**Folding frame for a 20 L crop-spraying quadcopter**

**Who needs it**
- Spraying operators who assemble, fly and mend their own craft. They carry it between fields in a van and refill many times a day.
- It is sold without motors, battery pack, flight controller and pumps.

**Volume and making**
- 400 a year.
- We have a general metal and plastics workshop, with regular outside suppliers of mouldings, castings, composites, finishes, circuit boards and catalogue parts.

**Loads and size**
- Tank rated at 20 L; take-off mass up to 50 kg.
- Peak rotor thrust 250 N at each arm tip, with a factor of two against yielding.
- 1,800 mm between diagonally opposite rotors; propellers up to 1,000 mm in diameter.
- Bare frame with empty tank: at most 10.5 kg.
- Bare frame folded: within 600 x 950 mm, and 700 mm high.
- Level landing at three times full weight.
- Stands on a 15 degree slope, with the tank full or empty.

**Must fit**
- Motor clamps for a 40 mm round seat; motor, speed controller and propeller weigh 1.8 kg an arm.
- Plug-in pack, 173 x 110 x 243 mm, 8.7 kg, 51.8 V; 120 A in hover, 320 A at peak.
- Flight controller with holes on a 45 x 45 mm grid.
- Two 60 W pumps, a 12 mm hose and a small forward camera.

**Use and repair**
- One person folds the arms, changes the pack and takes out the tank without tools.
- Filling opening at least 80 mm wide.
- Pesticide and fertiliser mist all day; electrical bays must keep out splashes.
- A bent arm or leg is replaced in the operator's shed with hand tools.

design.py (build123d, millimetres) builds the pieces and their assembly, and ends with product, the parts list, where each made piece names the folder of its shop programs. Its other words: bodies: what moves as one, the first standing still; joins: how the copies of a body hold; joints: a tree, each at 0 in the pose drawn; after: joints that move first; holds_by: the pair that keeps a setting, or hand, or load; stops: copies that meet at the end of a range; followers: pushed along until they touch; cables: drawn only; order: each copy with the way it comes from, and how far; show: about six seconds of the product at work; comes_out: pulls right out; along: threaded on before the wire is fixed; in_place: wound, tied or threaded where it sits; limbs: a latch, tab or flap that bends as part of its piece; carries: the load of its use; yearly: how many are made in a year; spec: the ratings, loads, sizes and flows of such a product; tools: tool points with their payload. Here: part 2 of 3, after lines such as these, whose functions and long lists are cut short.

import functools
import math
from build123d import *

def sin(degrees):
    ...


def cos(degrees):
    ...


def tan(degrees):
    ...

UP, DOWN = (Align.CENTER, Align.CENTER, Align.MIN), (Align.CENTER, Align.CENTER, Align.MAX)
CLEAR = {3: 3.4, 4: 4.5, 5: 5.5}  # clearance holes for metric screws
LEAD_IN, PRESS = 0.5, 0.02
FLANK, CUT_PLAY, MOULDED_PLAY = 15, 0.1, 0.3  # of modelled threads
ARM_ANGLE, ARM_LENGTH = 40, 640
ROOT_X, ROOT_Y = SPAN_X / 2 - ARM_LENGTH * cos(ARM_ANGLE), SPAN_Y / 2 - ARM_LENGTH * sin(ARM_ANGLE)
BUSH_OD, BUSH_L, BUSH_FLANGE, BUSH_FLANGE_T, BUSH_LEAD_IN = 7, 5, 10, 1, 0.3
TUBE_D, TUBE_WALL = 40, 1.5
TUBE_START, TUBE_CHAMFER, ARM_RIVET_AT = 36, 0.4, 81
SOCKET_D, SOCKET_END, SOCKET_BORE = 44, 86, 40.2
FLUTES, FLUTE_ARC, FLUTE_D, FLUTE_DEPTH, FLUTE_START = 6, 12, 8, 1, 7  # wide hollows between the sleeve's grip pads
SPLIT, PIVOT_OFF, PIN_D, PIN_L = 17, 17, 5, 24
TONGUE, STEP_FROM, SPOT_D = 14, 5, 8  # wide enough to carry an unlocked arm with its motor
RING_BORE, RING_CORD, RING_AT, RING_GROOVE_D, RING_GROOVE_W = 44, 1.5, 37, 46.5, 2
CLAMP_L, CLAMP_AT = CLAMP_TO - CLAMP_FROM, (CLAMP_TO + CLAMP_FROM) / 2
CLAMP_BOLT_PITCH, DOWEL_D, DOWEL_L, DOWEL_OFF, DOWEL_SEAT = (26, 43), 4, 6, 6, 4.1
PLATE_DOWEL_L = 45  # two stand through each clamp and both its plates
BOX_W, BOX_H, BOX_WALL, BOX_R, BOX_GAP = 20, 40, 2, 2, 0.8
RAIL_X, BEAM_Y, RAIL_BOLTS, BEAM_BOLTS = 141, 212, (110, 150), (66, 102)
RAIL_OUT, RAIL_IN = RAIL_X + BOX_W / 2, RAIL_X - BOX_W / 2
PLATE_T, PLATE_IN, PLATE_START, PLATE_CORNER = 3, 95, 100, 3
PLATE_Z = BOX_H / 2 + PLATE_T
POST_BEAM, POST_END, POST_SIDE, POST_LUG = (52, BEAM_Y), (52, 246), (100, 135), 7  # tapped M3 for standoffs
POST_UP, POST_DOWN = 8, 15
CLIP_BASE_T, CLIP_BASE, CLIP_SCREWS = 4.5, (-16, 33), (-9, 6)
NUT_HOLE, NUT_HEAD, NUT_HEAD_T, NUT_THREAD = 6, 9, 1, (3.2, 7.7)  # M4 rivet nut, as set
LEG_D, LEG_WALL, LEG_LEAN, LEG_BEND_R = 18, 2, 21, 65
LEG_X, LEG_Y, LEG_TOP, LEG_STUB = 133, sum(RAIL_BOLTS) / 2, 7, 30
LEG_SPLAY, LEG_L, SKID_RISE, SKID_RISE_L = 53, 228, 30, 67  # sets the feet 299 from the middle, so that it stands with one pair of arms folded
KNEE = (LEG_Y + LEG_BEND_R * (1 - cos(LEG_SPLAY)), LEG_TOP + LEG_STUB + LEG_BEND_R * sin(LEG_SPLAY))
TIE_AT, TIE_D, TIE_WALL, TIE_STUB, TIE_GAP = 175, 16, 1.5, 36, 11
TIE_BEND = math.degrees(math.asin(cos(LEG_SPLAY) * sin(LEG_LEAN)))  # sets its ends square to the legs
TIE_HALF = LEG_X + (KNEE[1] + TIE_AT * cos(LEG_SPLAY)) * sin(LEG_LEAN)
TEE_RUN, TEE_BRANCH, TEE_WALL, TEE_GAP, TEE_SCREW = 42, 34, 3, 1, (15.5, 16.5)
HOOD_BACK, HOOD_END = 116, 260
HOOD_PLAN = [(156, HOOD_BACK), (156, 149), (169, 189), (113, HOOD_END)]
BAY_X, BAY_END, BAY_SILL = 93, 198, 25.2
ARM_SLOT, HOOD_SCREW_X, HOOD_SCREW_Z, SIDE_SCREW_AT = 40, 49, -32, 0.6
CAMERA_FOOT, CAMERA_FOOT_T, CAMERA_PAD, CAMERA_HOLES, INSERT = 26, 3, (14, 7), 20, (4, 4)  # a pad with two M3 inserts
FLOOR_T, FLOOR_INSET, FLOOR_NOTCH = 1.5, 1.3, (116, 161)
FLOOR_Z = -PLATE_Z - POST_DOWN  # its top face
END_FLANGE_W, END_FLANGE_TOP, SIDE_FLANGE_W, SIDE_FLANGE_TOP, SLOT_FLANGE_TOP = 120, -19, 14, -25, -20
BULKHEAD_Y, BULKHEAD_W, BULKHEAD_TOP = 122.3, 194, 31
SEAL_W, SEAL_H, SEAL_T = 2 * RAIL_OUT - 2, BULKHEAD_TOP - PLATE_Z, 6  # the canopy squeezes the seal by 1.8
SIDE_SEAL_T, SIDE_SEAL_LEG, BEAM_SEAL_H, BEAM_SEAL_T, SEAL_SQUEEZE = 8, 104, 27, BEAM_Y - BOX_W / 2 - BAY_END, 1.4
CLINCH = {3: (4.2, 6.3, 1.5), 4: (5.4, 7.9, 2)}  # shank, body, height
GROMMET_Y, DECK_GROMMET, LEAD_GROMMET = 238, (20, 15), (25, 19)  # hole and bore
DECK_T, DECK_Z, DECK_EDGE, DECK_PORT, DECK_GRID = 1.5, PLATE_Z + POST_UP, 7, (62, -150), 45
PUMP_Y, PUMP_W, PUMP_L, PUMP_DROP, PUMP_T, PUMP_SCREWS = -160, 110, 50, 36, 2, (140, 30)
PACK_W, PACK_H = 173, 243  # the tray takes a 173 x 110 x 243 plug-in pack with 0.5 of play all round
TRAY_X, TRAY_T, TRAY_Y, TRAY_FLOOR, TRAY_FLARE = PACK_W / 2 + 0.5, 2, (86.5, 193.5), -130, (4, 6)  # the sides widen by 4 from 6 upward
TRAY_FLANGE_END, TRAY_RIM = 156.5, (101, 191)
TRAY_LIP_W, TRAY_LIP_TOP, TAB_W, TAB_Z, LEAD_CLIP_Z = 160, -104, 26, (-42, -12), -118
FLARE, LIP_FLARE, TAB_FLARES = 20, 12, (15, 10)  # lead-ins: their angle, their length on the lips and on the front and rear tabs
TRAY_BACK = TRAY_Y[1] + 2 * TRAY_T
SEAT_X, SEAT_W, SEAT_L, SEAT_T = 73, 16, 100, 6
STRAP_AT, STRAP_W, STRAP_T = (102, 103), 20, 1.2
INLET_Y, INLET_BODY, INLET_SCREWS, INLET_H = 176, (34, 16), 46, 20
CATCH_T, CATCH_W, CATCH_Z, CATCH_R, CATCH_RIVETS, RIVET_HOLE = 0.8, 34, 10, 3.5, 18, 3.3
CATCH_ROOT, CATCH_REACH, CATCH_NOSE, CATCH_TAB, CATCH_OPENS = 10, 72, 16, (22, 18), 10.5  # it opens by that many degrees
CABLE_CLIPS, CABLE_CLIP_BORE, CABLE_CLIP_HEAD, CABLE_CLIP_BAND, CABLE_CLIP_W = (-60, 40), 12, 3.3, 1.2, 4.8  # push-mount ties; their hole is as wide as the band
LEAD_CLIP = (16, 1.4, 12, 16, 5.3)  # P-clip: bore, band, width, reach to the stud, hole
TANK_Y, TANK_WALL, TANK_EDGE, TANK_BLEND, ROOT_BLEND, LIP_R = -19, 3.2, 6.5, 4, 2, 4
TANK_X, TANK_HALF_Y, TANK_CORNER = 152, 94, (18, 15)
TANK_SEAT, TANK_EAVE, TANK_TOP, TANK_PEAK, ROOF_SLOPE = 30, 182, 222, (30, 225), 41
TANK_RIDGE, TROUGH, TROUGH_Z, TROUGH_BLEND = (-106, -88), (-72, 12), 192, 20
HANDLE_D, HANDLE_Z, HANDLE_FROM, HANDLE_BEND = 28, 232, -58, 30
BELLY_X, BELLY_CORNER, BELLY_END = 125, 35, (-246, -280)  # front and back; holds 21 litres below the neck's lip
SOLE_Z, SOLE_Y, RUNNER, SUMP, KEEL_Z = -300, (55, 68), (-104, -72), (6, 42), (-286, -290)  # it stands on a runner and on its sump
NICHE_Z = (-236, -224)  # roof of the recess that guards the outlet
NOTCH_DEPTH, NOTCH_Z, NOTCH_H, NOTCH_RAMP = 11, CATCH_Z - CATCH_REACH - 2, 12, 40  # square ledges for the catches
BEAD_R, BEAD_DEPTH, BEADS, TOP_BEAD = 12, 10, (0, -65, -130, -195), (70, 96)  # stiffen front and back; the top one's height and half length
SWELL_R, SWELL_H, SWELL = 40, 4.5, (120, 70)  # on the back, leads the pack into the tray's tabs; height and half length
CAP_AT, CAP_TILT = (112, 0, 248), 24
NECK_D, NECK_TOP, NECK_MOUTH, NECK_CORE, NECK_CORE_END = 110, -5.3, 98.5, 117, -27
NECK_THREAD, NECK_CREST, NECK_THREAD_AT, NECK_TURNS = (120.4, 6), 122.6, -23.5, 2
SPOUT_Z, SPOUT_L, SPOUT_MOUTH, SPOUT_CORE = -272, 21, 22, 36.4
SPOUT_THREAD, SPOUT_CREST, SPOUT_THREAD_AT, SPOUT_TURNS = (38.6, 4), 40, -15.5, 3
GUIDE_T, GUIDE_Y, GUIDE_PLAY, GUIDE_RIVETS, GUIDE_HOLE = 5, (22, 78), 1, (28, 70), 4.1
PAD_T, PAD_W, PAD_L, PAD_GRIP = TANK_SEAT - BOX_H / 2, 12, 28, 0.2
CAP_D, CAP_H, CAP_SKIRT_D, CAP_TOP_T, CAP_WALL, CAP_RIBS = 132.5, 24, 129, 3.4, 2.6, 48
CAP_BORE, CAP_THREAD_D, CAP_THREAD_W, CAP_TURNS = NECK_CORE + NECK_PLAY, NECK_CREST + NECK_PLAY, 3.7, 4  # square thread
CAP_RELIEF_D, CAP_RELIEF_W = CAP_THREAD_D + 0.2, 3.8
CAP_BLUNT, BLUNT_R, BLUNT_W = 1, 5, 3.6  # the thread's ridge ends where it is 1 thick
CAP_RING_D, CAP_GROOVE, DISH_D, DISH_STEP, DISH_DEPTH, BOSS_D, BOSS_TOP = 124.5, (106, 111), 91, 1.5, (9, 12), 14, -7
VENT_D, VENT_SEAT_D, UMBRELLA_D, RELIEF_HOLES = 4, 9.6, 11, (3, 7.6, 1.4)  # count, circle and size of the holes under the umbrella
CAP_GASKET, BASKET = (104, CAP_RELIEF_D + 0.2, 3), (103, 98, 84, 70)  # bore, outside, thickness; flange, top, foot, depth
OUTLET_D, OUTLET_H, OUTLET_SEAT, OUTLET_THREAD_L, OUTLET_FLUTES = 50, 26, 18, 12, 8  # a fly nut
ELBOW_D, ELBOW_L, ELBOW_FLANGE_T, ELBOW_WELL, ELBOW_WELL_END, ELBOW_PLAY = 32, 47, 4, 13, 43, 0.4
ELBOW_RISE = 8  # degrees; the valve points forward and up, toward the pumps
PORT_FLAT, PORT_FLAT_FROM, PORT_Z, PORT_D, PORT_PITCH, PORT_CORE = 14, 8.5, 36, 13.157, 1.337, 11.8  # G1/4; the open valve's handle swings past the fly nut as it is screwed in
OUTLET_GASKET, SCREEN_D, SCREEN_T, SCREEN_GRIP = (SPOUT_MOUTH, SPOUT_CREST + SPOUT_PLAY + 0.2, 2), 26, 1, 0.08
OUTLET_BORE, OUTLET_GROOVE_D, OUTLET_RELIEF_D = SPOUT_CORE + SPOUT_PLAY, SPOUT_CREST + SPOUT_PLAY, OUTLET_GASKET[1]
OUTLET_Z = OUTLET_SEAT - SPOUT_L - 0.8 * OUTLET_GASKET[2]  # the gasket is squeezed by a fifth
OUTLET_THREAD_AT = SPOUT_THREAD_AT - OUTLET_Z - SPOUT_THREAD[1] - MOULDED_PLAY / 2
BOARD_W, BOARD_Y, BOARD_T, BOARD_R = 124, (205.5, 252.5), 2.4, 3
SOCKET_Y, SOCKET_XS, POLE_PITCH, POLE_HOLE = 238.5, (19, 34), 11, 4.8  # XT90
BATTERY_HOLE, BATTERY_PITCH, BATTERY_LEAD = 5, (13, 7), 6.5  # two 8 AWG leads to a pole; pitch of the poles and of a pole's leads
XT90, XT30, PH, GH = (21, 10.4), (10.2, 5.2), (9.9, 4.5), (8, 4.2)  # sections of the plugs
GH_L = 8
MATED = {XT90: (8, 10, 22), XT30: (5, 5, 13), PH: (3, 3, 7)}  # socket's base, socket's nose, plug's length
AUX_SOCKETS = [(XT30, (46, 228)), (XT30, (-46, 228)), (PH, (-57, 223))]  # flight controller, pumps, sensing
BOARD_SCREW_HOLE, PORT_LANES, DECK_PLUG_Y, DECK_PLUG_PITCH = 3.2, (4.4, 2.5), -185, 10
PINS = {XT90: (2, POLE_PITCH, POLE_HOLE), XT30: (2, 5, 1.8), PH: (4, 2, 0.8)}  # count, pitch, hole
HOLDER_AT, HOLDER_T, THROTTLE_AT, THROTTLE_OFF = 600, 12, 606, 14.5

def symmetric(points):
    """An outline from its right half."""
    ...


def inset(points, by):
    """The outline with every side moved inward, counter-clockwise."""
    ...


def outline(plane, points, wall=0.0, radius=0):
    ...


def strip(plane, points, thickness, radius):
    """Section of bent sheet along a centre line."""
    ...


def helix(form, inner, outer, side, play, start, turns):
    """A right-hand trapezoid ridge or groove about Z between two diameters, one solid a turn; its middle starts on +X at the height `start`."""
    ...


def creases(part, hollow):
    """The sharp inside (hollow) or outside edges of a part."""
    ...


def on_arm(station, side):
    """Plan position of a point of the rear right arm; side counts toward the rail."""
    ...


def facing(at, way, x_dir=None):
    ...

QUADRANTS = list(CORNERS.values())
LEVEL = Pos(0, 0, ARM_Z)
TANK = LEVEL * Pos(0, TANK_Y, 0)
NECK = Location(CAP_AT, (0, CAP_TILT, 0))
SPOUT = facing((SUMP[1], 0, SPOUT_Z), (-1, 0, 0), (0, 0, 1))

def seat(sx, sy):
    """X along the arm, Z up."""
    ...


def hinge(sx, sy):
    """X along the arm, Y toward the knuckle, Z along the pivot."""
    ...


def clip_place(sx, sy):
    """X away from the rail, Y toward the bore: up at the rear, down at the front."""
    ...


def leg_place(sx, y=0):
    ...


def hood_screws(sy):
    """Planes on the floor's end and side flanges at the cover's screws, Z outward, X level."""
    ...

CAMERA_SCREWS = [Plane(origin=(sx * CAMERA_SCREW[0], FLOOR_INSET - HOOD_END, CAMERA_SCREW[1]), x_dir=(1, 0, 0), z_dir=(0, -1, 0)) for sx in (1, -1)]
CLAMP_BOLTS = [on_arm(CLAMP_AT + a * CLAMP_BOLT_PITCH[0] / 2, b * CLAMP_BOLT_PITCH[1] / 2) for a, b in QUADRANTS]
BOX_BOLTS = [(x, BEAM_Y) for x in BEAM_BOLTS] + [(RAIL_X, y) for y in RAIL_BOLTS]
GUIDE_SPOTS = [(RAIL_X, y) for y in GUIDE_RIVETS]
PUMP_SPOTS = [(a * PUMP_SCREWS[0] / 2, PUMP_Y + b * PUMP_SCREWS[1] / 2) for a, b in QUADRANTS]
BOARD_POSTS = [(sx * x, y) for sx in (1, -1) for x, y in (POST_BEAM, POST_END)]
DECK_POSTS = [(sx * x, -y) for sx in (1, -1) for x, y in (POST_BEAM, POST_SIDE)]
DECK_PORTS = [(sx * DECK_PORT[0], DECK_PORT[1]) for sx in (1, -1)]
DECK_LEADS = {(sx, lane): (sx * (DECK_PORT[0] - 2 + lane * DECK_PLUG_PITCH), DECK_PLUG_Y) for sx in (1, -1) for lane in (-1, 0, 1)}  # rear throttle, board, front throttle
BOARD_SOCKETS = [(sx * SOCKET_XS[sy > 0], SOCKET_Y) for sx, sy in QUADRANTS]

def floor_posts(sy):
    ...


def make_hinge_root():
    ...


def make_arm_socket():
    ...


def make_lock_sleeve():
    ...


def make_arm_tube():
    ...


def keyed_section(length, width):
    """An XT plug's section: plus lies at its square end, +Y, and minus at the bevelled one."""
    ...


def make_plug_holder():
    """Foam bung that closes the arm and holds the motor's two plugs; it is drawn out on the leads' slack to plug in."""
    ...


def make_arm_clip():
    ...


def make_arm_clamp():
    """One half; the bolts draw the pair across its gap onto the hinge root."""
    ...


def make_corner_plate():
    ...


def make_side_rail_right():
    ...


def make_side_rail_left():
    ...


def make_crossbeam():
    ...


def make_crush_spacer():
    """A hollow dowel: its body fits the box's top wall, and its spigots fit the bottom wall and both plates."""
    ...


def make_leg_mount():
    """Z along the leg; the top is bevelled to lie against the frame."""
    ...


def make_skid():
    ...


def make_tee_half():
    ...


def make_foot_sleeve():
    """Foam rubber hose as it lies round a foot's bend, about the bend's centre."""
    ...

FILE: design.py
def floor_flange(plane, top):
    """Section of a flange that stands up with its outside in the given plane."""
    side = Plane(origin=(plane.origin.X, plane.origin.Y, 0), x_dir=plane.z_dir, z_dir=plane.z_dir.cross(Vector(0, 0, 1)))
    middle = FLOOR_Z - FLOOR_T / 2
    return strip(side, [(-4 * FLOOR_T, middle), (-FLOOR_T / 2, middle), (-FLOOR_T / 2, top)], FLOOR_T, FLOOR_T)


def slot_flanges(sy):
    """Planes of the flanges that close the cover's arm slots under the arms, Z outward."""
    corner, end = (Vector(p) for p in HOOD_PLAN[2:])
    out, arm = (end - corner).normalized().rotate(Axis.Z, -90), Vector(cos(ARM_ANGLE), sin(ARM_ANGLE))
    x, y = on_arm(((corner - Vector(ROOT_X, ROOT_Y)).dot(out) - FLOOR_INSET) / arm.dot(out), 0)
    return [Plane(origin=(sx * x, sy * y, 0), z_dir=(sx * out.X, sy * out.Y, 0)) for sx in (1, -1)]


def floor(sy, inner):
    """What the nose and the tail floor share; inner is the right half of the edge toward the tank."""
    waist, corner, end = [p for p in inset(symmetric(HOOD_PLAN), FLOOR_INSET + 2 * FLOOR_T) if p[0] > 0][1:]
    wing = (waist[0] + (corner[0] - waist[0]) * (FLOOR_NOTCH[1] - waist[1]) / (corner[1] - waist[1]), FLOOR_NOTCH[1])
    half = [*inner, FLOOR_NOTCH, wing, corner, end]
    with BuildPart() as sheet:
        extrude(outline(Plane.XY.offset(FLOOR_Z - FLOOR_T), symmetric([(x, sy * y) for x, y in half]), radius=2), amount=FLOOR_T)
        extrude(floor_flange(Plane(origin=(0, sy * (HOOD_END - FLOOR_INSET), 0), z_dir=(0, sy, 0)), END_FLANGE_TOP), amount=END_FLANGE_W / 2, both=True)
        for plane in hood_screws(sy)[2:]:
            extrude(floor_flange(plane, SIDE_FLANGE_TOP), amount=SIDE_FLANGE_W / 2, both=True)
        for plane in slot_flanges(sy):
            extrude(floor_flange(plane, SLOT_FLANGE_TOP), amount=ARM_SLOT / 2, both=True)
        with Locations(*hood_screws(sy)):
            Cylinder(CLINCH[3][0] / 2, 3 * FLOOR_T, mode=Mode.SUBTRACT)
        with Locations(*floor_posts(sy)):
            Hole(CLEAR[3] / 2)
    return sheet.part


def make_nose_floor():
    with BuildPart() as sheet:
        add(floor(-1, [(FLOOR_NOTCH[0], BULKHEAD_Y + 2 * FLOOR_T)]))
        extrude(floor_flange(Plane(origin=(0, -BULKHEAD_Y, 0), z_dir=(0, 1, 0)), BULKHEAD_TOP), amount=BULKHEAD_W / 2, both=True)
        with Locations(*CAMERA_SCREWS, *[(x, y, FLOOR_Z) for x, y in PUMP_SPOTS]):
            Cylinder(CLINCH[4][0] / 2, 3 * FLOOR_T, mode=Mode.SUBTRACT)
    return sheet.part


def make_tail_floor():
    bay = TRAY_X + TRAY_T + 0.5
    with BuildPart() as sheet:
        add(floor(1, [(bay, BAY_END), (bay, HOOD_BACK + 4), (FLOOR_NOTCH[0], HOOD_BACK + 4)]))
        with Locations((0, GROMMET_Y)):
            Hole(LEAD_GROMMET[0] / 2)
    return sheet.part


def make_canopy_seal():
    """Sticks to the bulkhead and runs on over the corner plates, from rail to rail."""
    with BuildPart() as seal:
        Box(SEAL_W, SEAL_H, SEAL_T, align=UP)
    return seal.part


def make_side_seal():
    """Fills a cover's doorway from the rail to the bulkhead or the tray; it straddles the lower plate, and the loom passes beside its leg."""
    inner, top = TRAY_X + TRAY_T - 1, BOX_H / 2
    with BuildPart() as seal:
        extrude(outline(Plane.XZ, [
            (inner, FLOOR_Z), (SIDE_SEAL_LEG, FLOOR_Z), (SIDE_SEAL_LEG, -PLATE_Z), (PLATE_IN, -PLATE_Z), (PLATE_IN, -top), (RAIL_IN, -top), (RAIL_IN, top),
            (inner + TRAY_FLARE[0], top), (inner, TRAY_FLARE[1])]), amount=SIDE_SEAL_T / 2, both=True)
    return seal.part


def make_beam_seal():
    """Two stick to the rear crossbeam and wall the board off from the battery bay: one up to the tail cover, one down to the floor."""
    with BuildPart() as seal:
        Box(2 * BAY_X, BEAM_SEAL_H, BEAM_SEAL_T, align=UP)
    return seal.part


def make_deck():
    half = [(POST_BEAM[0] + DECK_EDGE, -POST_BEAM[1] - DECK_EDGE), (POST_SIDE[0] + DECK_EDGE - 1, -POST_SIDE[1] - DECK_EDGE), (POST_SIDE[0] + DECK_EDGE - 1, DECK_EDGE - POST_SIDE[1])]
    middle = -(POST_BEAM[1] + POST_SIDE[1]) / 2
    with BuildPart() as deck:
        with BuildSketch():
            add(outline(Plane.XY, symmetric(half), radius=5))
            with Locations(*DECK_POSTS):
                Circle(CLEAR[3] / 2, mode=Mode.SUBTRACT)
            with Locations(*DECK_PORTS):
                Circle(DECK_GROMMET[0] / 2, mode=Mode.SUBTRACT)
            with Locations((0, middle)):
                with GridLocations(DECK_GRID, DECK_GRID, 2, 2):  # flight controller, 45 x 45
                    Circle(CLEAR[3] / 2, mode=Mode.SUBTRACT)
                with GridLocations(DECK_GRID + 30, 1, 2, 1):  # strap slots
                    SlotOverall(24, 4, rotation=90, mode=Mode.SUBTRACT)
        extrude(amount=DECK_T)
    return deck.part


def make_pump_bracket():
    """A hat under the nose floor; its slots take two diaphragm pumps."""
    brim, side, top, low = PUMP_SCREWS[0] / 2 + 8, (PUMP_W - PUMP_T) / 2, -PUMP_T / 2, PUMP_T / 2 - PUMP_DROP
    with BuildPart() as bracket:
        extrude(strip(Plane.XZ, symmetric([(brim, top), (side, top), (side, low)]), PUMP_T, PUMP_T), amount=PUMP_L / 2, both=True)
        with GridLocations(*PUMP_SCREWS, 2, 2):
            Hole(CLEAR[4] / 2)
        with BuildSketch(Plane.XY.offset(-PUMP_DROP)):
            with GridLocations(PUMP_W / 2 - 8, PUMP_SCREWS[1], 2, 2):
                SlotOverall(36, CLEAR[4])
        extrude(amount=PUMP_T, mode=Mode.SUBTRACT)
    return bracket.part


# Battery bay

def flared(y, start, top, way, length):
    """Centre line of an upright wall whose top leans away from the pack."""
    return [start, (y, top), (y + way * length * sin(FLARE), top + length * cos(FLARE))]


def make_battery_tray():
    """Hangs by its flanges on the rear rail bolts. Its sides, two lips at the floor and four tabs at the frame's level locate the pack, each with a lead-in."""
    side, top, low, (near, far) = TRAY_X + TRAY_T / 2, PLATE_Z + TRAY_T / 2, TRAY_FLOOR - TRAY_T / 2, TRAY_Y
    section = symmetric([(RAIL_OUT - 1, top), (side + TRAY_FLARE[0], top), (side, TRAY_FLARE[1]), (side, low)])
    with BuildPart() as tray:
        extrude(strip(Plane.XZ.offset(-far), section, TRAY_T, TRAY_T), amount=far - near)
        room = symmetric([(RAIL_OUT, far), (RAIL_OUT, TRAY_FLANGE_END), (TRAY_RIM[0], TRAY_FLANGE_END), TRAY_RIM])  # for the clamps' bolts
        extrude(outline(Plane.XY, room), amount=BOX_H, mode=Mode.SUBTRACT)
        for edge, way, length in zip(TRAY_Y, (-1, 1), TAB_FLARES):
            wall = edge + way * 1.5 * TRAY_T
            extrude(strip(Plane.YZ, [(edge - way * 2, low), *flared(wall, (wall, low), TRAY_LIP_TOP, way, LIP_FLARE)], TRAY_T, TRAY_T), amount=TRAY_LIP_W / 2, both=True)
            for sx in (1, -1):
                extrude(strip(Plane.XY.offset(TAB_Z[0]), [(sx * (TRAY_X - TAB_W), wall), (sx * side, wall), (sx * side, edge - way * 2)], TRAY_T, TRAY_T),
                        amount=TAB_Z[1] - TAB_Z[0], dir=(0, 0, 1))
                extrude(strip(Plane.YZ.offset(sx * (TRAY_X - TAB_W)), flared(wall, (wall, TAB_Z[0]), TAB_Z[1] + TRAY_T, way, length), TRAY_T, TRAY_T),
                        amount=TAB_W - 3 * TRAY_T, dir=(sx, 0, 0))
        with BuildSketch(Plane.YZ):
            with Locations(((near + far) / 2, (TRAY_FLOOR + TAB_Z[0]) / 2)):
                RectangleRounded(76, 60, 10)
        extrude(amount=RAIL_X, both=True, mode=Mode.SUBTRACT)
        with BuildSketch(Plane.XY.offset(TRAY_FLOOR)):
            with Locations((0, near + 42)):
                with GridLocations(SEAT_X - 7, 1, 2, 1):
                    RectangleRounded(54, 60, 8)
            with Locations((0, INLET_Y)):
                Rectangle(INLET_BODY[0] + 0.4, INLET_BODY[1] + 0.4)
                with GridLocations(INLET_SCREWS, 1, 2, 1):
                    Circle(CLEAR[3] / 2)
        extrude(amount=-TRAY_T, mode=Mode.SUBTRACT)
        with BuildSketch(Plane.XY.offset(PLATE_Z)):
            with Locations(*[(sx * STRAP_AT[0], STRAP_AT[1]) for sx in (1, -1)]):
                SlotOverall(STRAP_W + 4, 3, rotation=90)
        extrude(amount=TRAY_T, mode=Mode.SUBTRACT)
        with Locations(*[(sx * RAIL_X, y) for sx in (1, -1) for y in RAIL_BOLTS]):
            Hole(CLEAR[5] / 2)
        with Locations(facing((LEAD_CLIP[3], TRAY_BACK, LEAD_CLIP_Z), (0, 1, 0))):  # for a flush stud
            Hole(5 / 2, 2 * TRAY_T)
    return tray.part


def make_battery_pad():
    """The pack stands on two of them, clear of the socket's flange and screws."""
    with BuildPart() as pad:
        with BuildSketch():
            RectangleRounded(SEAT_W, SEAT_L, 3)
        extrude(amount=SEAT_T)
    return pad.part


def make_leaf_catch():
    """X away from the rail. The tank rides down its slope, and its square nose springs over the tank's ledge; a finger pulls the tab to free that side."""
    middle, foot = CATCH_T / 2, CATCH_T / 2 - CATCH_REACH
    line = [(middle, 7), (middle, -CATCH_ROOT), (CATCH_NOSE, foot), (-CATCH_TAB[0], foot), (-CATCH_TAB[0], foot - CATCH_TAB[1])]
    with BuildPart() as catch:
        extrude(strip(Plane.XZ, line, CATCH_T, CATCH_R), amount=CATCH_W / 2, both=True)
        with Locations(*[facing((0, way * CATCH_RIVETS / 2, 0), (1, 0, 0)) for way in (1, -1)]):
            Hole(RIVET_HOLE / 2)
    return catch.part


# Tank

def octagon(x, y, cut_x, cut_y):
    return symmetric([(x - cut_x, -y), (x, cut_y - y), (x, y - cut_y), (x - cut_x, y)])


def capsule(y, z, half, radius):
    """A round bar along X with ball ends."""
    with BuildPart() as bar:
        with BuildSketch(Plane(origin=(0, y, z), x_dir=(1, 0, 0), z_dir=(0, -1, 0))):
            SlotCenterToCenter(2 * half, 2 * radius)
            split(bisect_by=Plane.XZ)
        revolve(axis=Axis((0, y, z), (1, 0, 0)))
    return bar.part


@functools.cache
def tank_body(wall):
    """The closed tank as it leaves the mould; with a wall, the room inside it."""
    shoulder = (TANK_X, TANK_PEAK[1] - (TANK_X - TANK_PEAK[0]) * tan(CAP_TILT))
    right = [(TANK_X, TANK_SEAT), (BELLY_X, TANK_SEAT), (BELLY_X, NICHE_Z[1]), (SUMP[1], NICHE_Z[0]), (SUMP[1], SOLE_Z), (SUMP[0], SOLE_Z), (SUMP[0] - 14, KEEL_Z[1])]
    left = [(RUNNER[1] + 14, KEEL_Z[0]), (RUNNER[1], SOLE_Z), (RUNNER[0], SOLE_Z), (-BELLY_X, NICHE_Z[1]), (-BELLY_X, TANK_SEAT), (-TANK_X, TANK_SEAT)]
    roof = [(-TANK_X, TANK_EAVE - 4), (TANK_RIDGE[0], TANK_TOP), (TANK_RIDGE[1], TANK_TOP), (TROUGH[0], TROUGH_Z), (TROUGH[1], TROUGH_Z), TANK_PEAK, shoulder]
    eaves = symmetric([(TANK_HALF_Y, TANK_EAVE), (TANK_HALF_Y - 70, TANK_EAVE + 70 * tan(ROOF_SLOPE))])
    front, back = ([(sy * TANK_HALF_Y, end), (sy * (1.2 * sole - 0.2 * TANK_HALF_Y), 1.2 * SOLE_Z - 0.2 * end)] for sy, end, sole in zip((-1, 1), BELLY_END, SOLE_Y))
    side = eaves + front + back[::-1]
    with BuildPart() as tank:
        extrude(outline(Plane.XZ, right + left + roof, wall), amount=120, both=True)
        extrude(outline(Plane.YZ, side, wall), amount=200, both=True, mode=Mode.INTERSECT)
        with BuildPart(mode=Mode.INTERSECT):
            extrude(outline(Plane.XY.offset(TANK_SEAT + wall), octagon(TANK_X, TANK_HALF_Y, *TANK_CORNER), wall), amount=300)
            extrude(outline(Plane.XY.offset(TANK_SEAT + wall), octagon(BELLY_X, TANK_HALF_Y, BELLY_CORNER, BELLY_CORNER), wall), amount=-400)
        fillet([edge for edge in creases(tank.part, True) if edge.center().Z > TANK_EAVE], TROUGH_BLEND + wall)
        fillet(creases(tank.part, True), TANK_BLEND + wall)
        fillet(creases(tank.part, False), TANK_EDGE - wall)
        add(capsule(TANK_HALF_Y + SWELL_H - SWELL_R, *SWELL, SWELL_R - wall))
        for sy in (1, -1):
            for z, half in [(z, TANK_X) for z in BEADS] + [TOP_BEAD]:
                add(capsule(sy * (TANK_HALF_Y - BEAD_DEPTH + BEAD_R), z, half, BEAD_R + wall), mode=Mode.SUBTRACT)
        fillet([edge for edge in creases(tank.part, False) if edge.length > 1], TANK_EDGE - wall)
        floor_x, out = BELLY_X - NOTCH_DEPTH, BELLY_X + NOTCH_DEPTH
        for sx in (1, -1):
            notch = [(out, NOTCH_Z), (floor_x, NOTCH_Z), (floor_x, NOTCH_Z + NOTCH_H), (out, NOTCH_Z + NOTCH_H + 2 * NOTCH_RAMP)]
            extrude(outline(Plane.XZ, [(sx * x, z) for x, z in notch], -wall, ROOT_BLEND + wall), amount=TANK_HALF_Y, both=True, mode=Mode.SUBTRACT)

        neck = [(NECK_CORE / 2, NECK_TOP), (NECK_CORE / 2, NECK_CORE_END), (NECK_D / 2, NECK_CORE_END - 7), (NECK_D / 2, -80)]
        spout = [(SPOUT_CORE / 2, -SPOUT_L), (SPOUT_CORE / 2, 20)]
        for place, half, end in ((NECK, neck, -1), (SPOUT, spout, 0)):
            with BuildSketch(Plane(place * Location(Plane.XZ))) as section:
                Polygon(inset(symmetric(half), wall), align=None)
                fillet(section.vertices().group_by(Axis.Y)[end], LIP_R - wall)
                split(bisect_by=Plane.YZ)
            revolve(axis=Axis.Z.located(place))
            fillet(tank.edges(Select.NEW), ROOT_BLEND + wall)

        thin = 0.85 * wall  # the powder lies thinner in the handle
        with BuildLine(Plane.XZ) as handle:
            bar = Line((CAP_AT[0] - NECK_D / 4, HANDLE_Z), (HANDLE_FROM, HANDLE_Z))
            bend = JernArc(bar @ 1, bar % 1, HANDLE_BEND, 50)
            Line(bend @ 1, bend @ 1 + (bend % 1) * 16)
        with BuildSketch(Plane(origin=bar @ 0, z_dir=(-1, 0, 0))):
            Circle(HANDLE_D / 2 - thin)
        sweep(path=handle.line)
        root = symmetric([(HANDLE_D / 2 + 4, TROUGH_Z), (HANDLE_D / 2 - 1.5, HANDLE_Z + 4)])  # where the handle runs into the roof
        extrude(outline(Plane.YZ.offset(TANK_PEAK[0] - 6 + wall), root, thin), amount=NECK_D / 2)
    return tank.part


def tank_threads():
    neck = helix(NECK_THREAD, NECK_CORE - 1, NECK_CREST, -1, -MOULDED_PLAY, NECK_THREAD_AT, NECK_TURNS)
    spout = helix(SPOUT_THREAD, SPOUT_CORE - 1, SPOUT_CREST, -1, -MOULDED_PLAY, SPOUT_THREAD_AT, SPOUT_TURNS)
    return [NECK * turn for turn in neck] + [SPOUT * turn for turn in spout]


def make_tank():
    with BuildPart() as tank:
        add(tank_body(0))
        for turn in tank_threads():
            add(turn)
        add(tank_body(TANK_WALL), mode=Mode.SUBTRACT)
        with Locations(NECK * Pos(0, 0, NECK_TOP)):
            Cylinder(NECK_MOUTH / 2, 4 * TANK_WALL, mode=Mode.SUBTRACT)
        with Locations(SPOUT * Pos(0, 0, -SPOUT_L)):
            Cylinder(SPOUT_MOUTH / 2, 4 * TANK_WALL, mode=Mode.SUBTRACT)
    return tank.part


def make_tank_guide():
    """Riveted onto a rail; its nose takes the belly's corner, and with it the tank's push fore, aft and sideways."""
    side, corner = BELLY_X + GUIDE_PLAY, TANK_HALF_Y - BELLY_CORNER + GUIDE_PLAY * tan(22.5)
    nose = side - (GUIDE_Y[1] - 5 - corner)
    points = [(RAIL_OUT - 0.5, GUIDE_Y[0]), (RAIL_OUT - 0.5, GUIDE_Y[1]), (nose, GUIDE_Y[1]), (nose, GUIDE_Y[1] - 5), (side, corner), (side, GUIDE_Y[0])]
    with BuildPart() as guide:
        extrude(outline(Plane.XY.offset(-GUIDE_T / 2), points, radius=2), amount=GUIDE_T)
        with Locations(*GUIDE_SPOTS):
            Hole(GUIDE_HOLE / 2)
        with BuildSketch():  # grips a pad
            with Locations((RAIL_X, sum(GUIDE_RIVETS) / 2)):
                RectangleRounded(PAD_W - 2 * PAD_GRIP, PAD_L - 2 * PAD_GRIP, 3 - PAD_GRIP)
        extrude(amount=GUIDE_T, both=True, mode=Mode.SUBTRACT)
    return guide.part


def make_tank_pad():
    """Stands on a rail, in the window of a guide, under the tank's shoulder."""
    with BuildPart() as pad:
        with BuildSketch():
            RectangleRounded(PAD_W, PAD_L, 3)
        extrude(amount=PAD_T)
    return pad.part


def cap_blank():
    """The cap as one solid, ribbed for the hand."""
    dish, boss, skirt_r, (rim, middle) = DISH_D / 2, BOSS_D / 2, CAP_SKIRT_D / 2, DISH_DEPTH
    groove_in, groove_out = (d / 2 for d in CAP_GROOVE)
    with BuildPart() as blank:
        revolve(outline(Plane.XZ, [
            (0, BOSS_TOP), (boss - 1, BOSS_TOP), (boss, -middle), (dish - 1, -rim), (dish, -DISH_STEP), (dish + DISH_STEP, -DISH_STEP), (dish + DISH_STEP + 0.2, 0),
            (groove_in, 0), (groove_in + 0.3, -1.2), (groove_out - 0.3, -1.2), (groove_out, 0),
            (CAP_RING_D / 2 - 0.5, 0), (CAP_RING_D / 2, -1.5), (skirt_r - 0.25, -2), (skirt_r, -CAP_H), (0, -CAP_H)]), Axis.Z)
        with BuildSketch(Plane.XY.offset(-CAP_H)):
            with PolarLocations(CAP_D / 2 - 1.5, CAP_RIBS):
                Rectangle(3, 4)
        extrude(amount=CAP_H - 4, taper=1)
    return blank.part


def cap_room():
    """What the mould's core leaves inside it, with the vent's holes and the seat of its valve."""
    dish, (rim, middle) = DISH_D / 2 + CAP_WALL, DISH_DEPTH
    with BuildPart() as room:
        revolve(outline(Plane.XZ, [
            (0, -CAP_H), (CAP_BORE / 2 + 0.2, -CAP_H), (CAP_BORE / 2, -CAP_TOP_T), (dish - 0.4, -CAP_TOP_T), (dish - 1.3, -rim - CAP_WALL), (VENT_SEAT_D / 2 + 0.1, -middle - CAP_WALL),
            (VENT_SEAT_D / 2, BOSS_TOP - CAP_WALL), (VENT_D / 2, BOSS_TOP - CAP_WALL), (VENT_D / 2, BOSS_TOP), (0, BOSS_TOP)]), Axis.Z)
        with Locations((0, 0, BOSS_TOP)):
            with PolarLocations(RELIEF_HOLES[1] / 2, RELIEF_HOLES[0], 90):
                Cylinder(RELIEF_HOLES[2] / 2, CAP_WALL, align=DOWN)
    return room.part


def cap_blunts():
    """The two ends of the thread's ridge, each as first angle, last angle (clockwise) and height."""
    per_mm, middle = 360 / NECK_THREAD[1], -CAP_TOP_T - CAP_RELIEF_W / 2
    inner, outer = (CAP_RELIEF_W + CAP_THREAD_W) / 2, CAP_H + middle - CAP_THREAD_W / 2
    return [(inner * per_mm, (inner + CAP_BLUNT) * per_mm, middle - (CAP_RELIEF_W + CAP_BLUNT) / 2), ((outer - CAP_BLUNT) * per_mm, outer * per_mm, CAP_BLUNT / 2 - CAP_H)]


def make_filler_cap():
    with BuildPart() as cap:
        add(cap_blank())
        add(cap_room(), mode=Mode.SUBTRACT)
        with BuildSketch(Plane.XY.offset(-CAP_TOP_T)):  # the thread's relief holds the gasket
            Circle(CAP_RELIEF_D / 2)
            Circle(CAP_BORE / 2 - 1, mode=Mode.SUBTRACT)
        extrude(amount=-CAP_RELIEF_W, mode=Mode.SUBTRACT)
        start = -CAP_TOP_T - CAP_RELIEF_W / 2 - CAP_TURNS * NECK_THREAD[1]
        for groove in helix(NECK_THREAD, CAP_BORE - 1, CAP_THREAD_D, 0, CAP_THREAD_W - NECK_THREAD[1] / 2, start, CAP_TURNS):
            add(groove, mode=Mode.SUBTRACT)
        for first, last, z in cap_blunts():
            with BuildSketch(Plane.XY.offset(z)):
                with BuildLine(mode=Mode.PRIVATE) as path:
                    CenterArc((0, 0), CAP_RELIEF_D / 2 - BLUNT_R, -last, last - first)
                SlotArc(path.wire(), 2 * BLUNT_R)
            extrude(amount=BLUNT_W / 2, both=True, mode=Mode.SUBTRACT)
    return cap.part


def ring(bore, outside, thickness):
    with BuildPart() as part:
        Cylinder(outside / 2, thickness, align=UP)
        Hole(bore / 2)
    return part.part


def make_cap_gasket():
    return ring(*CAP_GASKET)


def make_outlet_gasket():
    return ring(*OUTLET_GASKET)


def make_outlet_cap():
    """Fly nut: screws onto the spout and draws the elbow against the gasket, whichever way the valve points; z = 0 is its mouth."""
    r, bore, relief, hole, shoulder = OUTLET_D / 2, OUTLET_BORE / 2, OUTLET_RELIEF_D / 2, (ELBOW_D + ELBOW_PLAY) / 2, -OUTLET_SEAT - ELBOW_FLANGE_T
    with BuildPart() as cap:
        revolve(outline(Plane.XZ, [
            (relief, 0), (r - 1, 0), (r, -1), (r, 1 - OUTLET_H), (r - 1, -OUTLET_H), (hole, -OUTLET_H), (hole, shoulder), (bore, shoulder), (bore, -OUTLET_SEAT),
            (relief, -OUTLET_SEAT), (relief, -OUTLET_THREAD_L), (bore, relief - bore - OUTLET_THREAD_L), (bore, bore - relief)]), Axis.Z)
        with BuildPart(mode=Mode.SUBTRACT):
            for groove in helix(SPOUT_THREAD, OUTLET_BORE - 1, OUTLET_GROOVE_D, -1, CUT_PLAY, OUTLET_THREAD_AT, 5):
                add(groove)
            split(bisect_by=Plane.XY.offset(1 - OUTLET_SEAT))
        with BuildSketch(Plane.XY.offset(-FLUTE_START)):
            with PolarLocations(r - FLUTE_DEPTH + FLUTE_D / 2, OUTLET_FLUTES):
                Circle(FLUTE_D / 2)
        extrude(amount=-OUTLET_H, mode=Mode.SUBTRACT)
    return cap.part


def make_outlet_elbow():
    """Holds the screen in its face, z = 0, and takes the valve in its side."""
    flange, r, recess = (OUTLET_BORE - ELBOW_PLAY) / 2, ELBOW_D / 2, (SCREEN_D - SCREEN_GRIP) / 2
    with BuildPart() as elbow:
        revolve(outline(Plane.XZ, [
            (recess, 0), (flange, 0), (flange, -ELBOW_FLANGE_T), (r, -ELBOW_FLANGE_T), (r, 1 - ELBOW_L), (r - 1, -ELBOW_L), (0, -ELBOW_L), (0, -ELBOW_WELL_END),
            (ELBOW_WELL / 2, -ELBOW_WELL_END), (ELBOW_WELL / 2, ELBOW_WELL / 2 - recess), (recess - SCREEN_T, -SCREEN_T), (recess, -SCREEN_T)]), Axis.Z)
        with Locations((PORT_FLAT, 0, -PORT_FLAT_FROM)):
            Box(r, ELBOW_D, ELBOW_L, align=(Align.MIN, Align.CENTER, Align.MAX), mode=Mode.SUBTRACT)
        with Locations(facing((PORT_FLAT, 0, -PORT_Z), (1, 0, 0))):
            Hole(PORT_D / 2, PORT_FLAT)
    return elbow.part


def board_terminals():
    """Each terminal's holes as (x, y, diameter), plus first: the battery's leads, four arm sockets, two supply sockets and the signal socket."""
    battery = [(sx * BATTERY_PITCH[0] / 2, SOCKET_Y + sy * BATTERY_PITCH[1] / 2, BATTERY_HOLE) for sx in (1, -1) for sy in (1, -1)]
    sockets = [(PINS[kind], spot) for kind, spot in [(XT90, spot) for spot in BOARD_SOCKETS] + AUX_SOCKETS]
    return [battery] + [[(x, y + ((count - 1) / 2 - k) * pitch, d) for k in range(count)] for (count, pitch, d), (x, y) in sockets]


def make_distribution_board():
    with BuildPart() as board:
        with BuildSketch():
            with Locations((0, sum(BOARD_Y) / 2)):
                RectangleRounded(BOARD_W, BOARD_Y[1] - BOARD_Y[0], BOARD_R)
            for x, y, d in sum(board_terminals(), [(x, y, BOARD_SCREW_HOLE) for x, y in BOARD_POSTS]):
                with Locations((x, y)):
                    Circle(d / 2, mode=Mode.SUBTRACT)
        extrude(amount=BOARD_T)
    return board.part


# Bought parts

def screw(d, length, head):
    """The head's outline is given from the shank up; it has a hexagon socket."""
    top = head[-1][1]
    with BuildPart() as part:
        revolve(outline(Plane.XZ, [(0, -length), (0.38 * d, -length), (d / 2, 0.12 * d - length), *head, (0, top)]), Axis.Z)
        with BuildSketch(Plane.XY.offset(top)):
            RegularPolygon(0.33 * d, 6, major_radius=False)
        extrude(amount=-0.35 * d, mode=Mode.SUBTRACT)
    return part.part


def cap_screw(d, length):
    """ISO 4762."""
    r = {3: 5.5, 4: 7, 5: 8.5}[d] / 2
    return screw(d, length, [(d / 2, 0), (r, 0), (r, 0.9 * d), (r - 0.1 * d, d)])


def button_screw(d, length):
    """ISO 7380."""
    return screw(d, length, [(d / 2, 0), (0.95 * d, 0), (0.95 * d, 0.09 * d), (0.86 * d, 0.23 * d), (0.66 * d, 0.42 * d), (0.41 * d, 0.55 * d)])


def sunk_screw(d, length):
    """ISO 10642."""
    return screw(d, length, [(d / 2, -0.62 * d), (1.12 * d, 0)])


def flange_bolt(length):
    """DIN 6921 M5."""
    with BuildPart() as bolt:
        revolve(outline(Plane.XZ, [(0, -length), (1.9, -length), (2.5, 0.6 - length), (2.5, 0), (5.9, 0), (5.9, 1), (4, 1.8), (0, 1.8)]), Axis.Z)
        with BuildSketch():
            RegularPolygon(8 / 2, 6, major_radius=False)
        extrude(amount=5.4)
    return bolt.part


def make_flush_stud():
    """M5 x 12, self-clinching; its head lies flush in the sheet."""
    with BuildPart() as stud:
        Cylinder(5 / 2, 12, align=UP)
        chamfer(stud.edges().group_by(Axis.Z)[-1], 0.6)
    return stud.part


def lock_nut(d):
    """ISO 10511."""
    flats, hexagon, height = {3: (5.5, 2.4, 4), 4: (7, 3.2, 5), 5: (8, 4.7, 6.2)}[d]
    with BuildPart() as nut:
        with BuildSketch():
            RegularPolygon(flats / 2, 6, major_radius=False)
        extrude(amount=hexagon)
        Cylinder(0.47 * flats, height, align=UP)
        fillet(nut.edges().group_by(Axis.Z)[-1], 0.5)
        Hole(d / 2)
    return nut.part


def make_flange_nut():
    """DIN 6926 M5, with a nylon insert."""
    with BuildPart() as nut:
        with Locations((0, 0, 0.9)):
            add(lock_nut(5))
        Cylinder(11.8 / 2, 1, align=UP)
        Hole(5 / 2)
    return nut.part


def clinch_nut(d):
    shank, body, height = CLINCH[d]
    with BuildPart() as nut:
        Cylinder(body / 2, height, align=UP)
        Cylinder(shank / 2, 0.9, align=DOWN)
        Hole(d / 2)
    return nut.part

def dowel(d, length):
    """ISO 2338, or ISO 8734 if hardened."""
    with BuildPart() as pin:
        Cylinder(d / 2, length, align=UP)
        chamfer(pin.edges().filter_by(GeomType.CIRCLE), d / 10)
    return pin.part


def standoff(length):
    """M3, male and female, 5.5 across flats."""
    with BuildPart() as post:
        with BuildSketch():
            RegularPolygon(5.5 / 2, 6, major_radius=False, rotation=30)
        extrude(amount=length)
        Cylinder(1.5, 6, align=DOWN)
        with Locations((0, 0, length)):
            Hole(1.5, 6)
    return post.part


def make_insert():
    """M3, heat-set."""
    with BuildPart() as insert:
        Cylinder(INSERT[0] / 2, INSERT[1], align=DOWN)
        Hole(3 / 2)
    return insert.part


def make_pivot_bush():
    with BuildPart() as bush:
        Cylinder(BUSH_FLANGE / 2, BUSH_FLANGE_T, align=UP)
        Cylinder(BUSH_OD / 2, BUSH_L - BUSH_FLANGE_T, align=DOWN)
        chamfer(bush.edges().group_by(Axis.Z)[0], 0.3)
        Hole(PIN_D / 2 + 0.02)
    return bush.part


def make_sleeve_ring():
    with BuildPart() as o_ring:
        Torus((RING_BORE + RING_CORD) / 2, RING_CORD / 2)
    return o_ring.part


def make_rivet_nut():
    """M4, flat head, drawn set: its neck is folded to a collar behind the rail's wall."""
    body, collar, (start, end) = NUT_HOLE / 2 - 0.05, 0.675 * NUT_HOLE, NUT_THREAD
    section = [(2.35, NUT_HEAD_T), (NUT_HEAD / 2, NUT_HEAD_T), (NUT_HEAD / 2, 0), (body, 0), (body, -BOX_WALL), (collar, -BOX_WALL), (collar, -start), (body, -start),
               (body, 0.4 - end), (body - 0.4, -end), (2, -end), (2, -start), (2.35, -start)]
    with BuildPart() as nut:
        revolve(outline(Plane.XZ, section), Axis.Z)
    return nut.part


def blind_rivet(d, grip):
    """Dome head, drawn set."""
    r = d / 2
    section = [(0, 0.25 * r), (0.6 * r, 0.25 * r), (0.6 * r, 0.8 * r), (1.4 * r, 0.65 * r), (2.05 * r, 0.3 * r), (2.05 * r, 0), (r, 0), (r, -grip),
               (1.45 * r, -grip - 0.8 * r), (1.05 * r, -grip - d), (0, -grip - d)]
    with BuildPart() as rivet:
        revolve(outline(Plane.XZ, section), Axis.Z)
    return rivet.part


def make_cable_clip():
    """Push-mount cable tie, drawn closed; its arrow snaps into the rail's wall, and the loom runs along Y."""
    stem = CABLE_CLIP_W / 2 - 0.05
    with BuildPart() as tie:
        revolve(outline(Plane.XZ, [(0, 0), (stem, 0), (stem, -BOX_WALL), (stem + 0.6, -BOX_WALL), (1.2, -BOX_WALL - 4), (0, -BOX_WALL - 4)]), Axis.Z)
        Box(9, 8, CABLE_CLIP_HEAD + CABLE_CLIP_BAND / 2, align=UP)
        with BuildSketch(Plane.XZ):
            with Locations((0, CABLE_CLIP_HEAD + CABLE_CLIP_BAND + CABLE_CLIP_BORE / 2)):
                Circle(CABLE_CLIP_BORE / 2 + CABLE_CLIP_BAND)
                Circle(CABLE_CLIP_BORE / 2, mode=Mode.SUBTRACT)
        extrude(amount=CABLE_CLIP_W / 2, both=True)
    return tie.part


def make_battery_strap():
    """Lashing strap with a cam buckle: under the tray, up through its flanges and over the pack; drawn round the pack's place."""
    top = TRAY_FLOOR + SEAT_T + PACK_H
    loop = symmetric([(TRAY_X + TRAY_T, TRAY_FLOOR - TRAY_T), (STRAP_AT[0] - STRAP_T, PLATE_Z + TRAY_T / 2), (PACK_W / 2, top)])
    with BuildPart() as strap:
        extrude(outline(Plane.XZ, loop, -STRAP_T, 2 * TRAY_T + STRAP_T), amount=STRAP_W / 2, both=True)
        extrude(outline(Plane.XZ, loop, 0, 2 * TRAY_T), amount=STRAP_W / 2, both=True, mode=Mode.SUBTRACT)
        extrude(outline(Plane.XZ, [(20, top), (52, top), (52, top + 5), (40, top + 10), (20, top + 10)], radius=2), amount=STRAP_W / 2 + 3, both=True)
    return strap.part


def p_clip(d, band, width, reach, hole):
    """Nylon P-clip about its screw; the cables run along Y."""
    r, bend = (d + band) / 2, 1 + band / 2
    loop, leg, end = r + band / 2, 1.5 * band + 0.02, width / 2
    fall = math.degrees(math.asin((loop - leg - bend) / (r + bend)))
    with BuildPart() as clip:
        with BuildSketch(Plane.XZ):
            with BuildLine():
                Line((end, band / 2), (-reach, band / 2))
                CenterArc((-reach, loop), r, -90, -270 - fall)
                turn = CenterArc(((r + bend) * cos(fall) - reach, leg + bend), bend, 180 - fall, 90 + fall)
                Line(turn @ 1, (end, leg))
            trace(line_width=band)
        extrude(amount=width / 2, both=True)
        Hole(hole / 2)
    return clip.part


def grommet(hole, bore):
    """For 1.5 mm sheet."""
    with BuildPart() as part:
        with Locations((0, 0, 1), (0, 0, -FLOOR_T - 1)):
            Cylinder(hole / 2 + 2.5, 2)
        fillet(part.edges().filter_by(GeomType.CIRCLE), 0.8)
        Cylinder(hole / 2, FLOOR_T, align=DOWN)
        Hole(bore / 2)
    return part.part


def board_socket(kind):
    """Upright; its pins go through the board."""
    (base, nose, _), (count, pitch, hole) = MATED[kind], PINS[kind]
    with BuildPart() as socket:
        extrude(outline(Plane.XY, keyed_section(*kind)), amount=base)
        extrude(outline(Plane.XY, keyed_section(*kind), kind[1] / 10), amount=base + nose)
        with GridLocations(1, pitch, 1, count):
            Cylinder(hole / 2 - 0.1, BOARD_T + 1.5, align=DOWN)
    return socket.part


def lead_plug(kind):
    """Mates with the board's socket; z = 0 is its mouth."""
    _, nose, length = MATED[kind]
    with BuildPart() as plug:
        extrude(outline(Plane.XY, keyed_section(*kind)), amount=length)
        extrude(outline(Plane.XY, keyed_section(*kind), kind[1] / 10 + PRESS), amount=nose, mode=Mode.SUBTRACT)
    return plug.part


def plug_body(section, length):
    """A female plug with two contacts, which open at +Z."""
    with BuildPart() as plug:
        extrude(outline(Plane.XY, keyed_section(*section)), amount=length)
        with Locations((0, 0, length)):
            with GridLocations(1, section[0] / 2, 1, 2):
                Hole(section[1] / 5, length / 2)
    return plug.part


def make_battery_socket():
    """Anti-spark panel socket; the pack plugs onto it from above, and the leads go to covered screw terminals below."""
    with BuildPart() as socket:
        with BuildSketch():
            RectangleRounded(INLET_SCREWS + 10, INLET_BODY[1] + 2, 4)
        extrude(amount=3)
        with BuildSketch(Plane.XY.offset(-14)):
            RectangleRounded(*INLET_BODY, 3)
        extrude(amount=14 + INLET_H)
        with Locations((0, 0, INLET_H)):
            with GridLocations(INLET_BODY[0] / 2, 1, 2, 1):
                Hole(4, 14)
        with GridLocations(INLET_SCREWS, 1, 2, 1):
            Hole(CLEAR[3] / 2)
    return socket.part


def make_filler_basket():
    flange, top, foot = (d / 2 for d in BASKET[:3])
    depth = BASKET[3]
    with BuildPart() as basket:
        revolve(outline(Plane.XZ, [(0, -depth), (foot, -depth), (top, 0), (flange, 0), (flange, 1.5), (top - 1.1, 1.5), (foot - 1.1, 1.2 - depth), (0, 1.2 - depth)]), Axis.Z)
        with Locations((0, 0, 6 - depth)):
            with PolarLocations(foot, 24):
                Box(20, 5, depth - 24, align=UP, mode=Mode.SUBTRACT)
    return basket.part


def make_outlet_screen():
    with BuildPart() as screen:
        with BuildSketch():
            Circle(SCREEN_D / 2)
            with GridLocations(4, 4, 4, 4):
                Rectangle(3.2, 3.2, mode=Mode.SUBTRACT)
        extrude(amount=SCREEN_T)
    return screen.part


def make_vent_valve():
    """Its duckbill lets air in; its umbrella lies on the cap's boss and lifts to let pressure out."""
    neck = VENT_D / 2 + 0.1
    section = [(0, -10), (1.8, -10), (1.8, -2), (neck + 0.5, -0.5), (neck + 0.5, 0), (neck, 0), (neck, CAP_WALL), (UMBRELLA_D / 2, CAP_WALL), (UMBRELLA_D / 2, CAP_WALL + 0.4),
               (neck, CAP_WALL + 1.2), (neck - 0.2, CAP_WALL + 2.4), (1.1, CAP_WALL + 2.4), (1.1, -6), (0, -6)]
    with BuildPart() as valve:
        revolve(outline(Plane.XZ, section), Axis.Z)
        extrude(outline(Plane.XZ, symmetric([(6, 6), (6, -2), (2, -5), (0.4, -10)])), amount=6, both=True, mode=Mode.INTERSECT)
    return valve.part


VALVE_L, VALVE_THREAD_L, VALVE_BORE, VALVE_FLATS, VALVE_BALL, VALVE_STEM, VALVE_NECK, VALVE_H = 42, 9, 8, 20, 11.2, 5, 16.7, 27


def make_valve_body():
    """Mini ball valve G1/4, male to female, along X."""
    shoulder = VALVE_THREAD_L - VALVE_L / 2
    with BuildPart() as body:
        Cylinder(PORT_D / 2, VALVE_L, rotation=(0, 90, 0))
        chamfer(body.edges().group_by(Axis.X)[0], 0.8)
        with BuildSketch(Plane.YZ.offset(shoulder)):
            Circle(VALVE_FLATS / 2 - 0.5)
        extrude(amount=VALVE_L - VALVE_THREAD_L)
        for start, length in ((shoulder, 5), (VALVE_L / 2, -VALVE_THREAD_L - 2)):
            with BuildSketch(Plane.YZ.offset(start)):
                RegularPolygon(VALVE_FLATS / 2, 6, major_radius=False)
            extrude(amount=length)
        Cylinder(VALVE_STEM, VALVE_NECK, align=UP)
        with Locations(facing((VALVE_L / 2, 0, 0), (1, 0, 0))):
            CounterBoreHole(VALVE_BORE / 2, PORT_D / 2, VALVE_THREAD_L)
        Sphere(VALVE_BALL / 2 + 0.15, mode=Mode.SUBTRACT)
        Cylinder(VALVE_STEM / 2 + 0.1, VALVE_H, align=UP, mode=Mode.SUBTRACT)
    return body.part


def make_valve_handle():
    with BuildPart() as handle:
        Sphere(VALVE_BALL / 2)
        Cylinder(VALVE_STEM / 2, VALVE_NECK + 1, align=UP)
        Cylinder(VALVE_BORE / 2, VALVE_L, rotation=(0, 90, 0), mode=Mode.SUBTRACT)
        with BuildSketch(Plane.XY.offset(VALVE_NECK + 0.3)):
            Circle(VALVE_STEM)
            SlotOverall(24, 5.5)
        extrude(amount=VALVE_H - VALVE_NECK - 0.3)
        fillet(handle.faces().sort_by(Axis.Z)[-1].edges(), 0.8)
    return handle.part


def make_hose_coupling():
    """Push-in fitting G1/4, for a 12 mm tube."""
    with BuildPart() as coupling:
        revolve(outline(Plane.XZ, [
            (4.25, -7), (PORT_D / 2 - 0.8, -7), (PORT_D / 2, -6.2), (PORT_D / 2, 0), (9.9, 0), (9.9, 22.4), (9.3, 23), (7, 23), (7, 24.1), (8, 24.1), (8, 26),
            (6.1, 26), (6.1, 3), (4.25, 3)]), Axis.Z)
        with BuildSketch():
            RegularPolygon(20 / 2, 6, major_radius=False)
            Circle(7, mode=Mode.SUBTRACT)
        extrude(amount=5.5)
    return coupling.part


# Places of the copies

SIDES, ENDS = (1, -1), (-1, 1)  # right, left; nose, tail
FLIP = Rot(180, 0, 0)
HINGES = [LEVEL * hinge(*q) for q in QUADRANTS]
ARM_TOPS = [place * Rot(180 * (sx == sy), 0, 0) for place, (sx, sy) in zip(HINGES, QUADRANTS)]
CLAMPS = [LEVEL * seat(sx, sy) * Pos(CLAMP_AT, 0, 0) * Rot(0, 0, 90 - 90 * sx) for sx, sy in QUADRANTS]
PLATE_TURNS = [Rot(90 - 90 * sy, 90 - 90 * sx, 0) for sx, sy in QUADRANTS]
CLIPS = [LEVEL * clip_place(*q) for q in QUADRANTS]
CLIP_NUTS = [place * facing((0, y, 0), (1, 0, 0)) for place in CLIPS for y in CLIP_SCREWS]
MOUNTS = [LEVEL * leg_place(sx, sy * LEG_Y) for sx, sy in QUADRANTS]
FRAME_BOLTS = [(sx * x, sy * y) for sx, sy in QUADRANTS for x, y in CLAMP_BOLTS + [(x, BEAM_Y) for x in BEAM_BOLTS]]
LEG_BOLTS = [(sx * RAIL_X, sy * y) for sx, sy in QUADRANTS for y in RAIL_BOLTS]
SPACERS = [(sx * x, sy * y) for sx, sy in QUADRANTS for x, y in BOX_BOLTS]
CATCHES = [LEVEL * facing((sx * RAIL_IN, TANK_Y, CATCH_Z), (0, 0, 1), (-sx, 0, 0)) for sx in SIDES]
RIVETS = [place * facing((CATCH_T, way * CATCH_RIVETS / 2, 0), (1, 0, 0)) for place in CATCHES for way in (1, -1)]
GUIDE_HEADS = [TANK * Pos(sx * x, sy * y, BOX_H / 2 + GUIDE_T) for sx, sy in QUADRANTS for x, y in GUIDE_SPOTS]
LOOM_CLIPS = [LEVEL * Pos(sx * RAIL_X, y, -BOX_H / 2) * FLIP for sx in SIDES for y in CABLE_CLIPS]
COVER_SCREWS = [LEVEL * Location(plane) for sy in ENDS for plane in hood_screws(sy)]
NOSE_SCREWS = [LEVEL * Location(plane) for plane in CAMERA_SCREWS]
FLOOR_POSTS = [spot for sy in ENDS for spot in floor_posts(sy)]
INLET_SPOTS = [(sx * INLET_SCREWS / 2, INLET_Y) for sx in SIDES]
OUTLET = TANK * SPOUT * Pos(0, 0, OUTLET_Z)
ELBOW = OUTLET * Pos(0, 0, -OUTLET_SEAT) * Rot(0, 0, ELBOW_RISE - 90)
VALVE = ELBOW * Pos(PORT_FLAT + VALVE_L / 2 - VALVE_THREAD_L, 0, -PORT_Z) * Rot(-90, 0, 0)
CAP = TANK * NECK
TIE_DOWN = Vector(0, sin(LEG_SPLAY), -cos(LEG_SPLAY) * cos(LEG_LEAN)).normalized()
TIE_END = (LEVEL * leg_place(1) * Pos(0, KNEE[0] + TIE_AT * sin(LEG_SPLAY), -KNEE[1] - TIE_AT * cos(LEG_SPLAY))).position
TIE = facing((0, TIE_END.Y, TIE_END.Z), TIE_DOWN.cross(Vector(1, 0, 0)), (1, 0, 0))
TEES = [TIE * Pos(sx * TIE_HALF, 0) * Rot(0, 0, sx * (90 + TIE_BEND)) for sx in SIDES]
TEE_SCREWS = [place * Pos(way * TEE_SCREW[0], TEE_SCREW[1]) for place in TEES for way in (1, -1)]
AUX_PLACES = [LEVEL * Pos(x, y, DECK_Z + BOARD_T) for kind, (x, y) in AUX_SOCKETS]
BEAM_SEAL_ZS = (BAY_SILL + SEAL_SQUEEZE - BEAM_SEAL_H / 2, FLOOR_Z - SEAL_SQUEEZE + BEAM_SEAL_H / 2)
LEAD_GRIP = LEVEL * facing((LEAD_CLIP[3], TRAY_BACK, LEAD_CLIP_Z), (0, 1, 0), (1, 0, 0))


def at(spots, z):
    return [LEVEL * Pos(x, y, z) for x, y in spots]


def on_deck(sx, lane, plug):
    """A plug that lies on the deck and opens toward the nose."""
    return LEVEL * facing((*DECK_LEADS[sx, lane], DECK_Z + DECK_T + plug[1] / 2), (0, -1, 0), (0, 0, 1))


if __name__ == "__main__":
    root, socket, sleeve, tube, holder = make_hinge_root(), make_arm_socket(), make_lock_sleeve(), make_arm_tube(), make_plug_holder()
    clamp, plate, beam, spacer, clip = make_arm_clamp(), make_corner_plate(), make_crossbeam(), make_crush_spacer(), make_arm_clip()
    mount, skid, foot, tee, pad = make_leg_mount(), make_skid(), make_foot_sleeve(), make_tee_half(), make_tank_pad()
    catch, guide, seat_pad, side_seal, beam_seal = make_leaf_catch(), make_tank_guide(), make_battery_pad(), make_side_seal(), make_beam_seal()
    bush, o_ring, rail_clip, deck_grommet, insert = make_pivot_bush(), make_sleeve_ring(), make_cable_clip(), grommet(*DECK_GROMMET), make_insert()
    catch_rivet, arm_rivet, guide_rivet = blind_rivet(3.2, BOX_WALL + CATCH_T), blind_rivet(3.2, (SOCKET_D - TUBE_D) / 2 + TUBE_WALL), blind_rivet(4, BOX_WALL + GUIDE_T)
    arm_outlet, arm_plug, motor_plug, signal_plug = board_socket(XT90), lead_plug(XT90), plug_body(XT90, MATED[XT90][2]), plug_body(GH, GH_L)
    supply_socket, supply_lead_plug, supply_plug = board_socket(XT30), lead_plug(XT30), plug_body(XT30, MATED[XT30][2])
    nut3, nut4, nut5, clinch3, clinch4, rivet_nut = lock_nut(3), lock_nut(4), make_flange_nut(), clinch_nut(3), clinch_nut(4), make_rivet_nut()
    frame_bolt, leg_bolt, skid_bolt, clip_screw, small_bolt = flange_bolt(55), flange_bolt(60), cap_screw(4, 35), cap_screw(4, 12), cap_screw(3, 12)
    socket_screw, cover_screw, pump_screw, camera_screw = button_screw(3, 12), button_screw(3, 6), button_screw(4, 10), sunk_screw(4, 12)
    pin, peg, long_peg, short_post, long_post = dowel(PIN_D, PIN_L), dowel(DOWEL_D, DOWEL_L), dowel(DOWEL_D, PLATE_DOWEL_L), standoff(POST_UP), standoff(POST_DOWN)
    along, tee_face = Rot(0, 90, 0), TEE_GAP / 2 + TEE_WALL
    assembly = Compound(children=[
        *[LEVEL * Pos(0, 0, way * (PLATE_Z - PLATE_T / 2)) * turn * plate for way in (-1, 1) for turn in PLATE_TURNS],  # Corner plate
        LEVEL * Pos(RAIL_X, 0, 0) * make_side_rail_right(),  # Side rail right-1
        LEVEL * Pos(-RAIL_X, 0, 0) * make_side_rail_left(),  # Side rail left-1
        *[LEVEL * Rot(0, 0, 90 - 90 * sy) * Pos(0, BEAM_Y, 0) * beam for sy in ENDS],  # Crossbeam
        *[place * spacer for place in at(SPACERS, BOX_H / 2)],  # Crush spacer
        *[place * turn * clamp for turn in (FLIP, Location()) for place in CLAMPS],  # Arm clamp
        *[place * Pos(DOWEL_OFF, 0, -BOX_H / 2) * peg for place in CLAMPS],  # Clamp dowel
        *[place * turn * Pos(0, CLAMP_BOLT_PITCH[1] / 2, -PLATE_DOWEL_L / 2) * long_peg for turn in (FLIP, Location()) for place in CLAMPS],  # Plate dowel
        *[place * frame_bolt for place in at(FRAME_BOLTS, PLATE_Z)],  # Frame bolt
        *[place * FLIP * nut5 for place in at(FRAME_BOLTS, -PLATE_Z)],  # Frame nut
        *[place * root for place in HINGES],  # Hinge root
        *[place * socket for place in HINGES],  # Arm socket
        *[place * Pos(SPLIT, PIVOT_OFF, 0) * turn * Pos(0, 0, TONGUE / 2) * bush for place in HINGES for turn in (Location(), FLIP)],  # Pivot bush
        *[place * Pos(SPLIT, PIVOT_OFF, -PIN_L / 2) * pin for place in HINGES],  # Pivot pin
        *[place * sleeve for place in HINGES],  # Lock sleeve
        *[place * Pos(RING_AT, 0, 0) * along * o_ring for place in HINGES],  # Sleeve O-ring
        *[place * tube for place in ARM_TOPS],  # Arm tube
        *[place * Pos(ARM_RIVET_AT, 0, SOCKET_D / 2) * arm_rivet for place in ARM_TOPS],  # Arm rivet
        *[place * Pos(HOLDER_AT + HOLDER_T / 2, 0, 0) * Rot(0, 180 * (sx == sy), 0) * along * holder for place, (sx, sy) in zip(HINGES, QUADRANTS)],  # Plug holder
        *[place * Pos(HOLDER_AT - 5, 0, 0) * along * motor_plug for place in HINGES],  # Motor plug
        *[place * Pos(THROTTLE_AT, 0, THROTTLE_OFF) * along * signal_plug for place in ARM_TOPS],  # Throttle plug
        *[place * clip for place in CLIPS],  # Arm clip
        *[place * rivet_nut for place in CLIP_NUTS],  # Rivet nut
        *[place * Pos(0, 0, CLIP_BASE_T) * clip_screw for place in CLIP_NUTS],  # Clip screw
        *[place * mount for place in MOUNTS],  # Leg mount
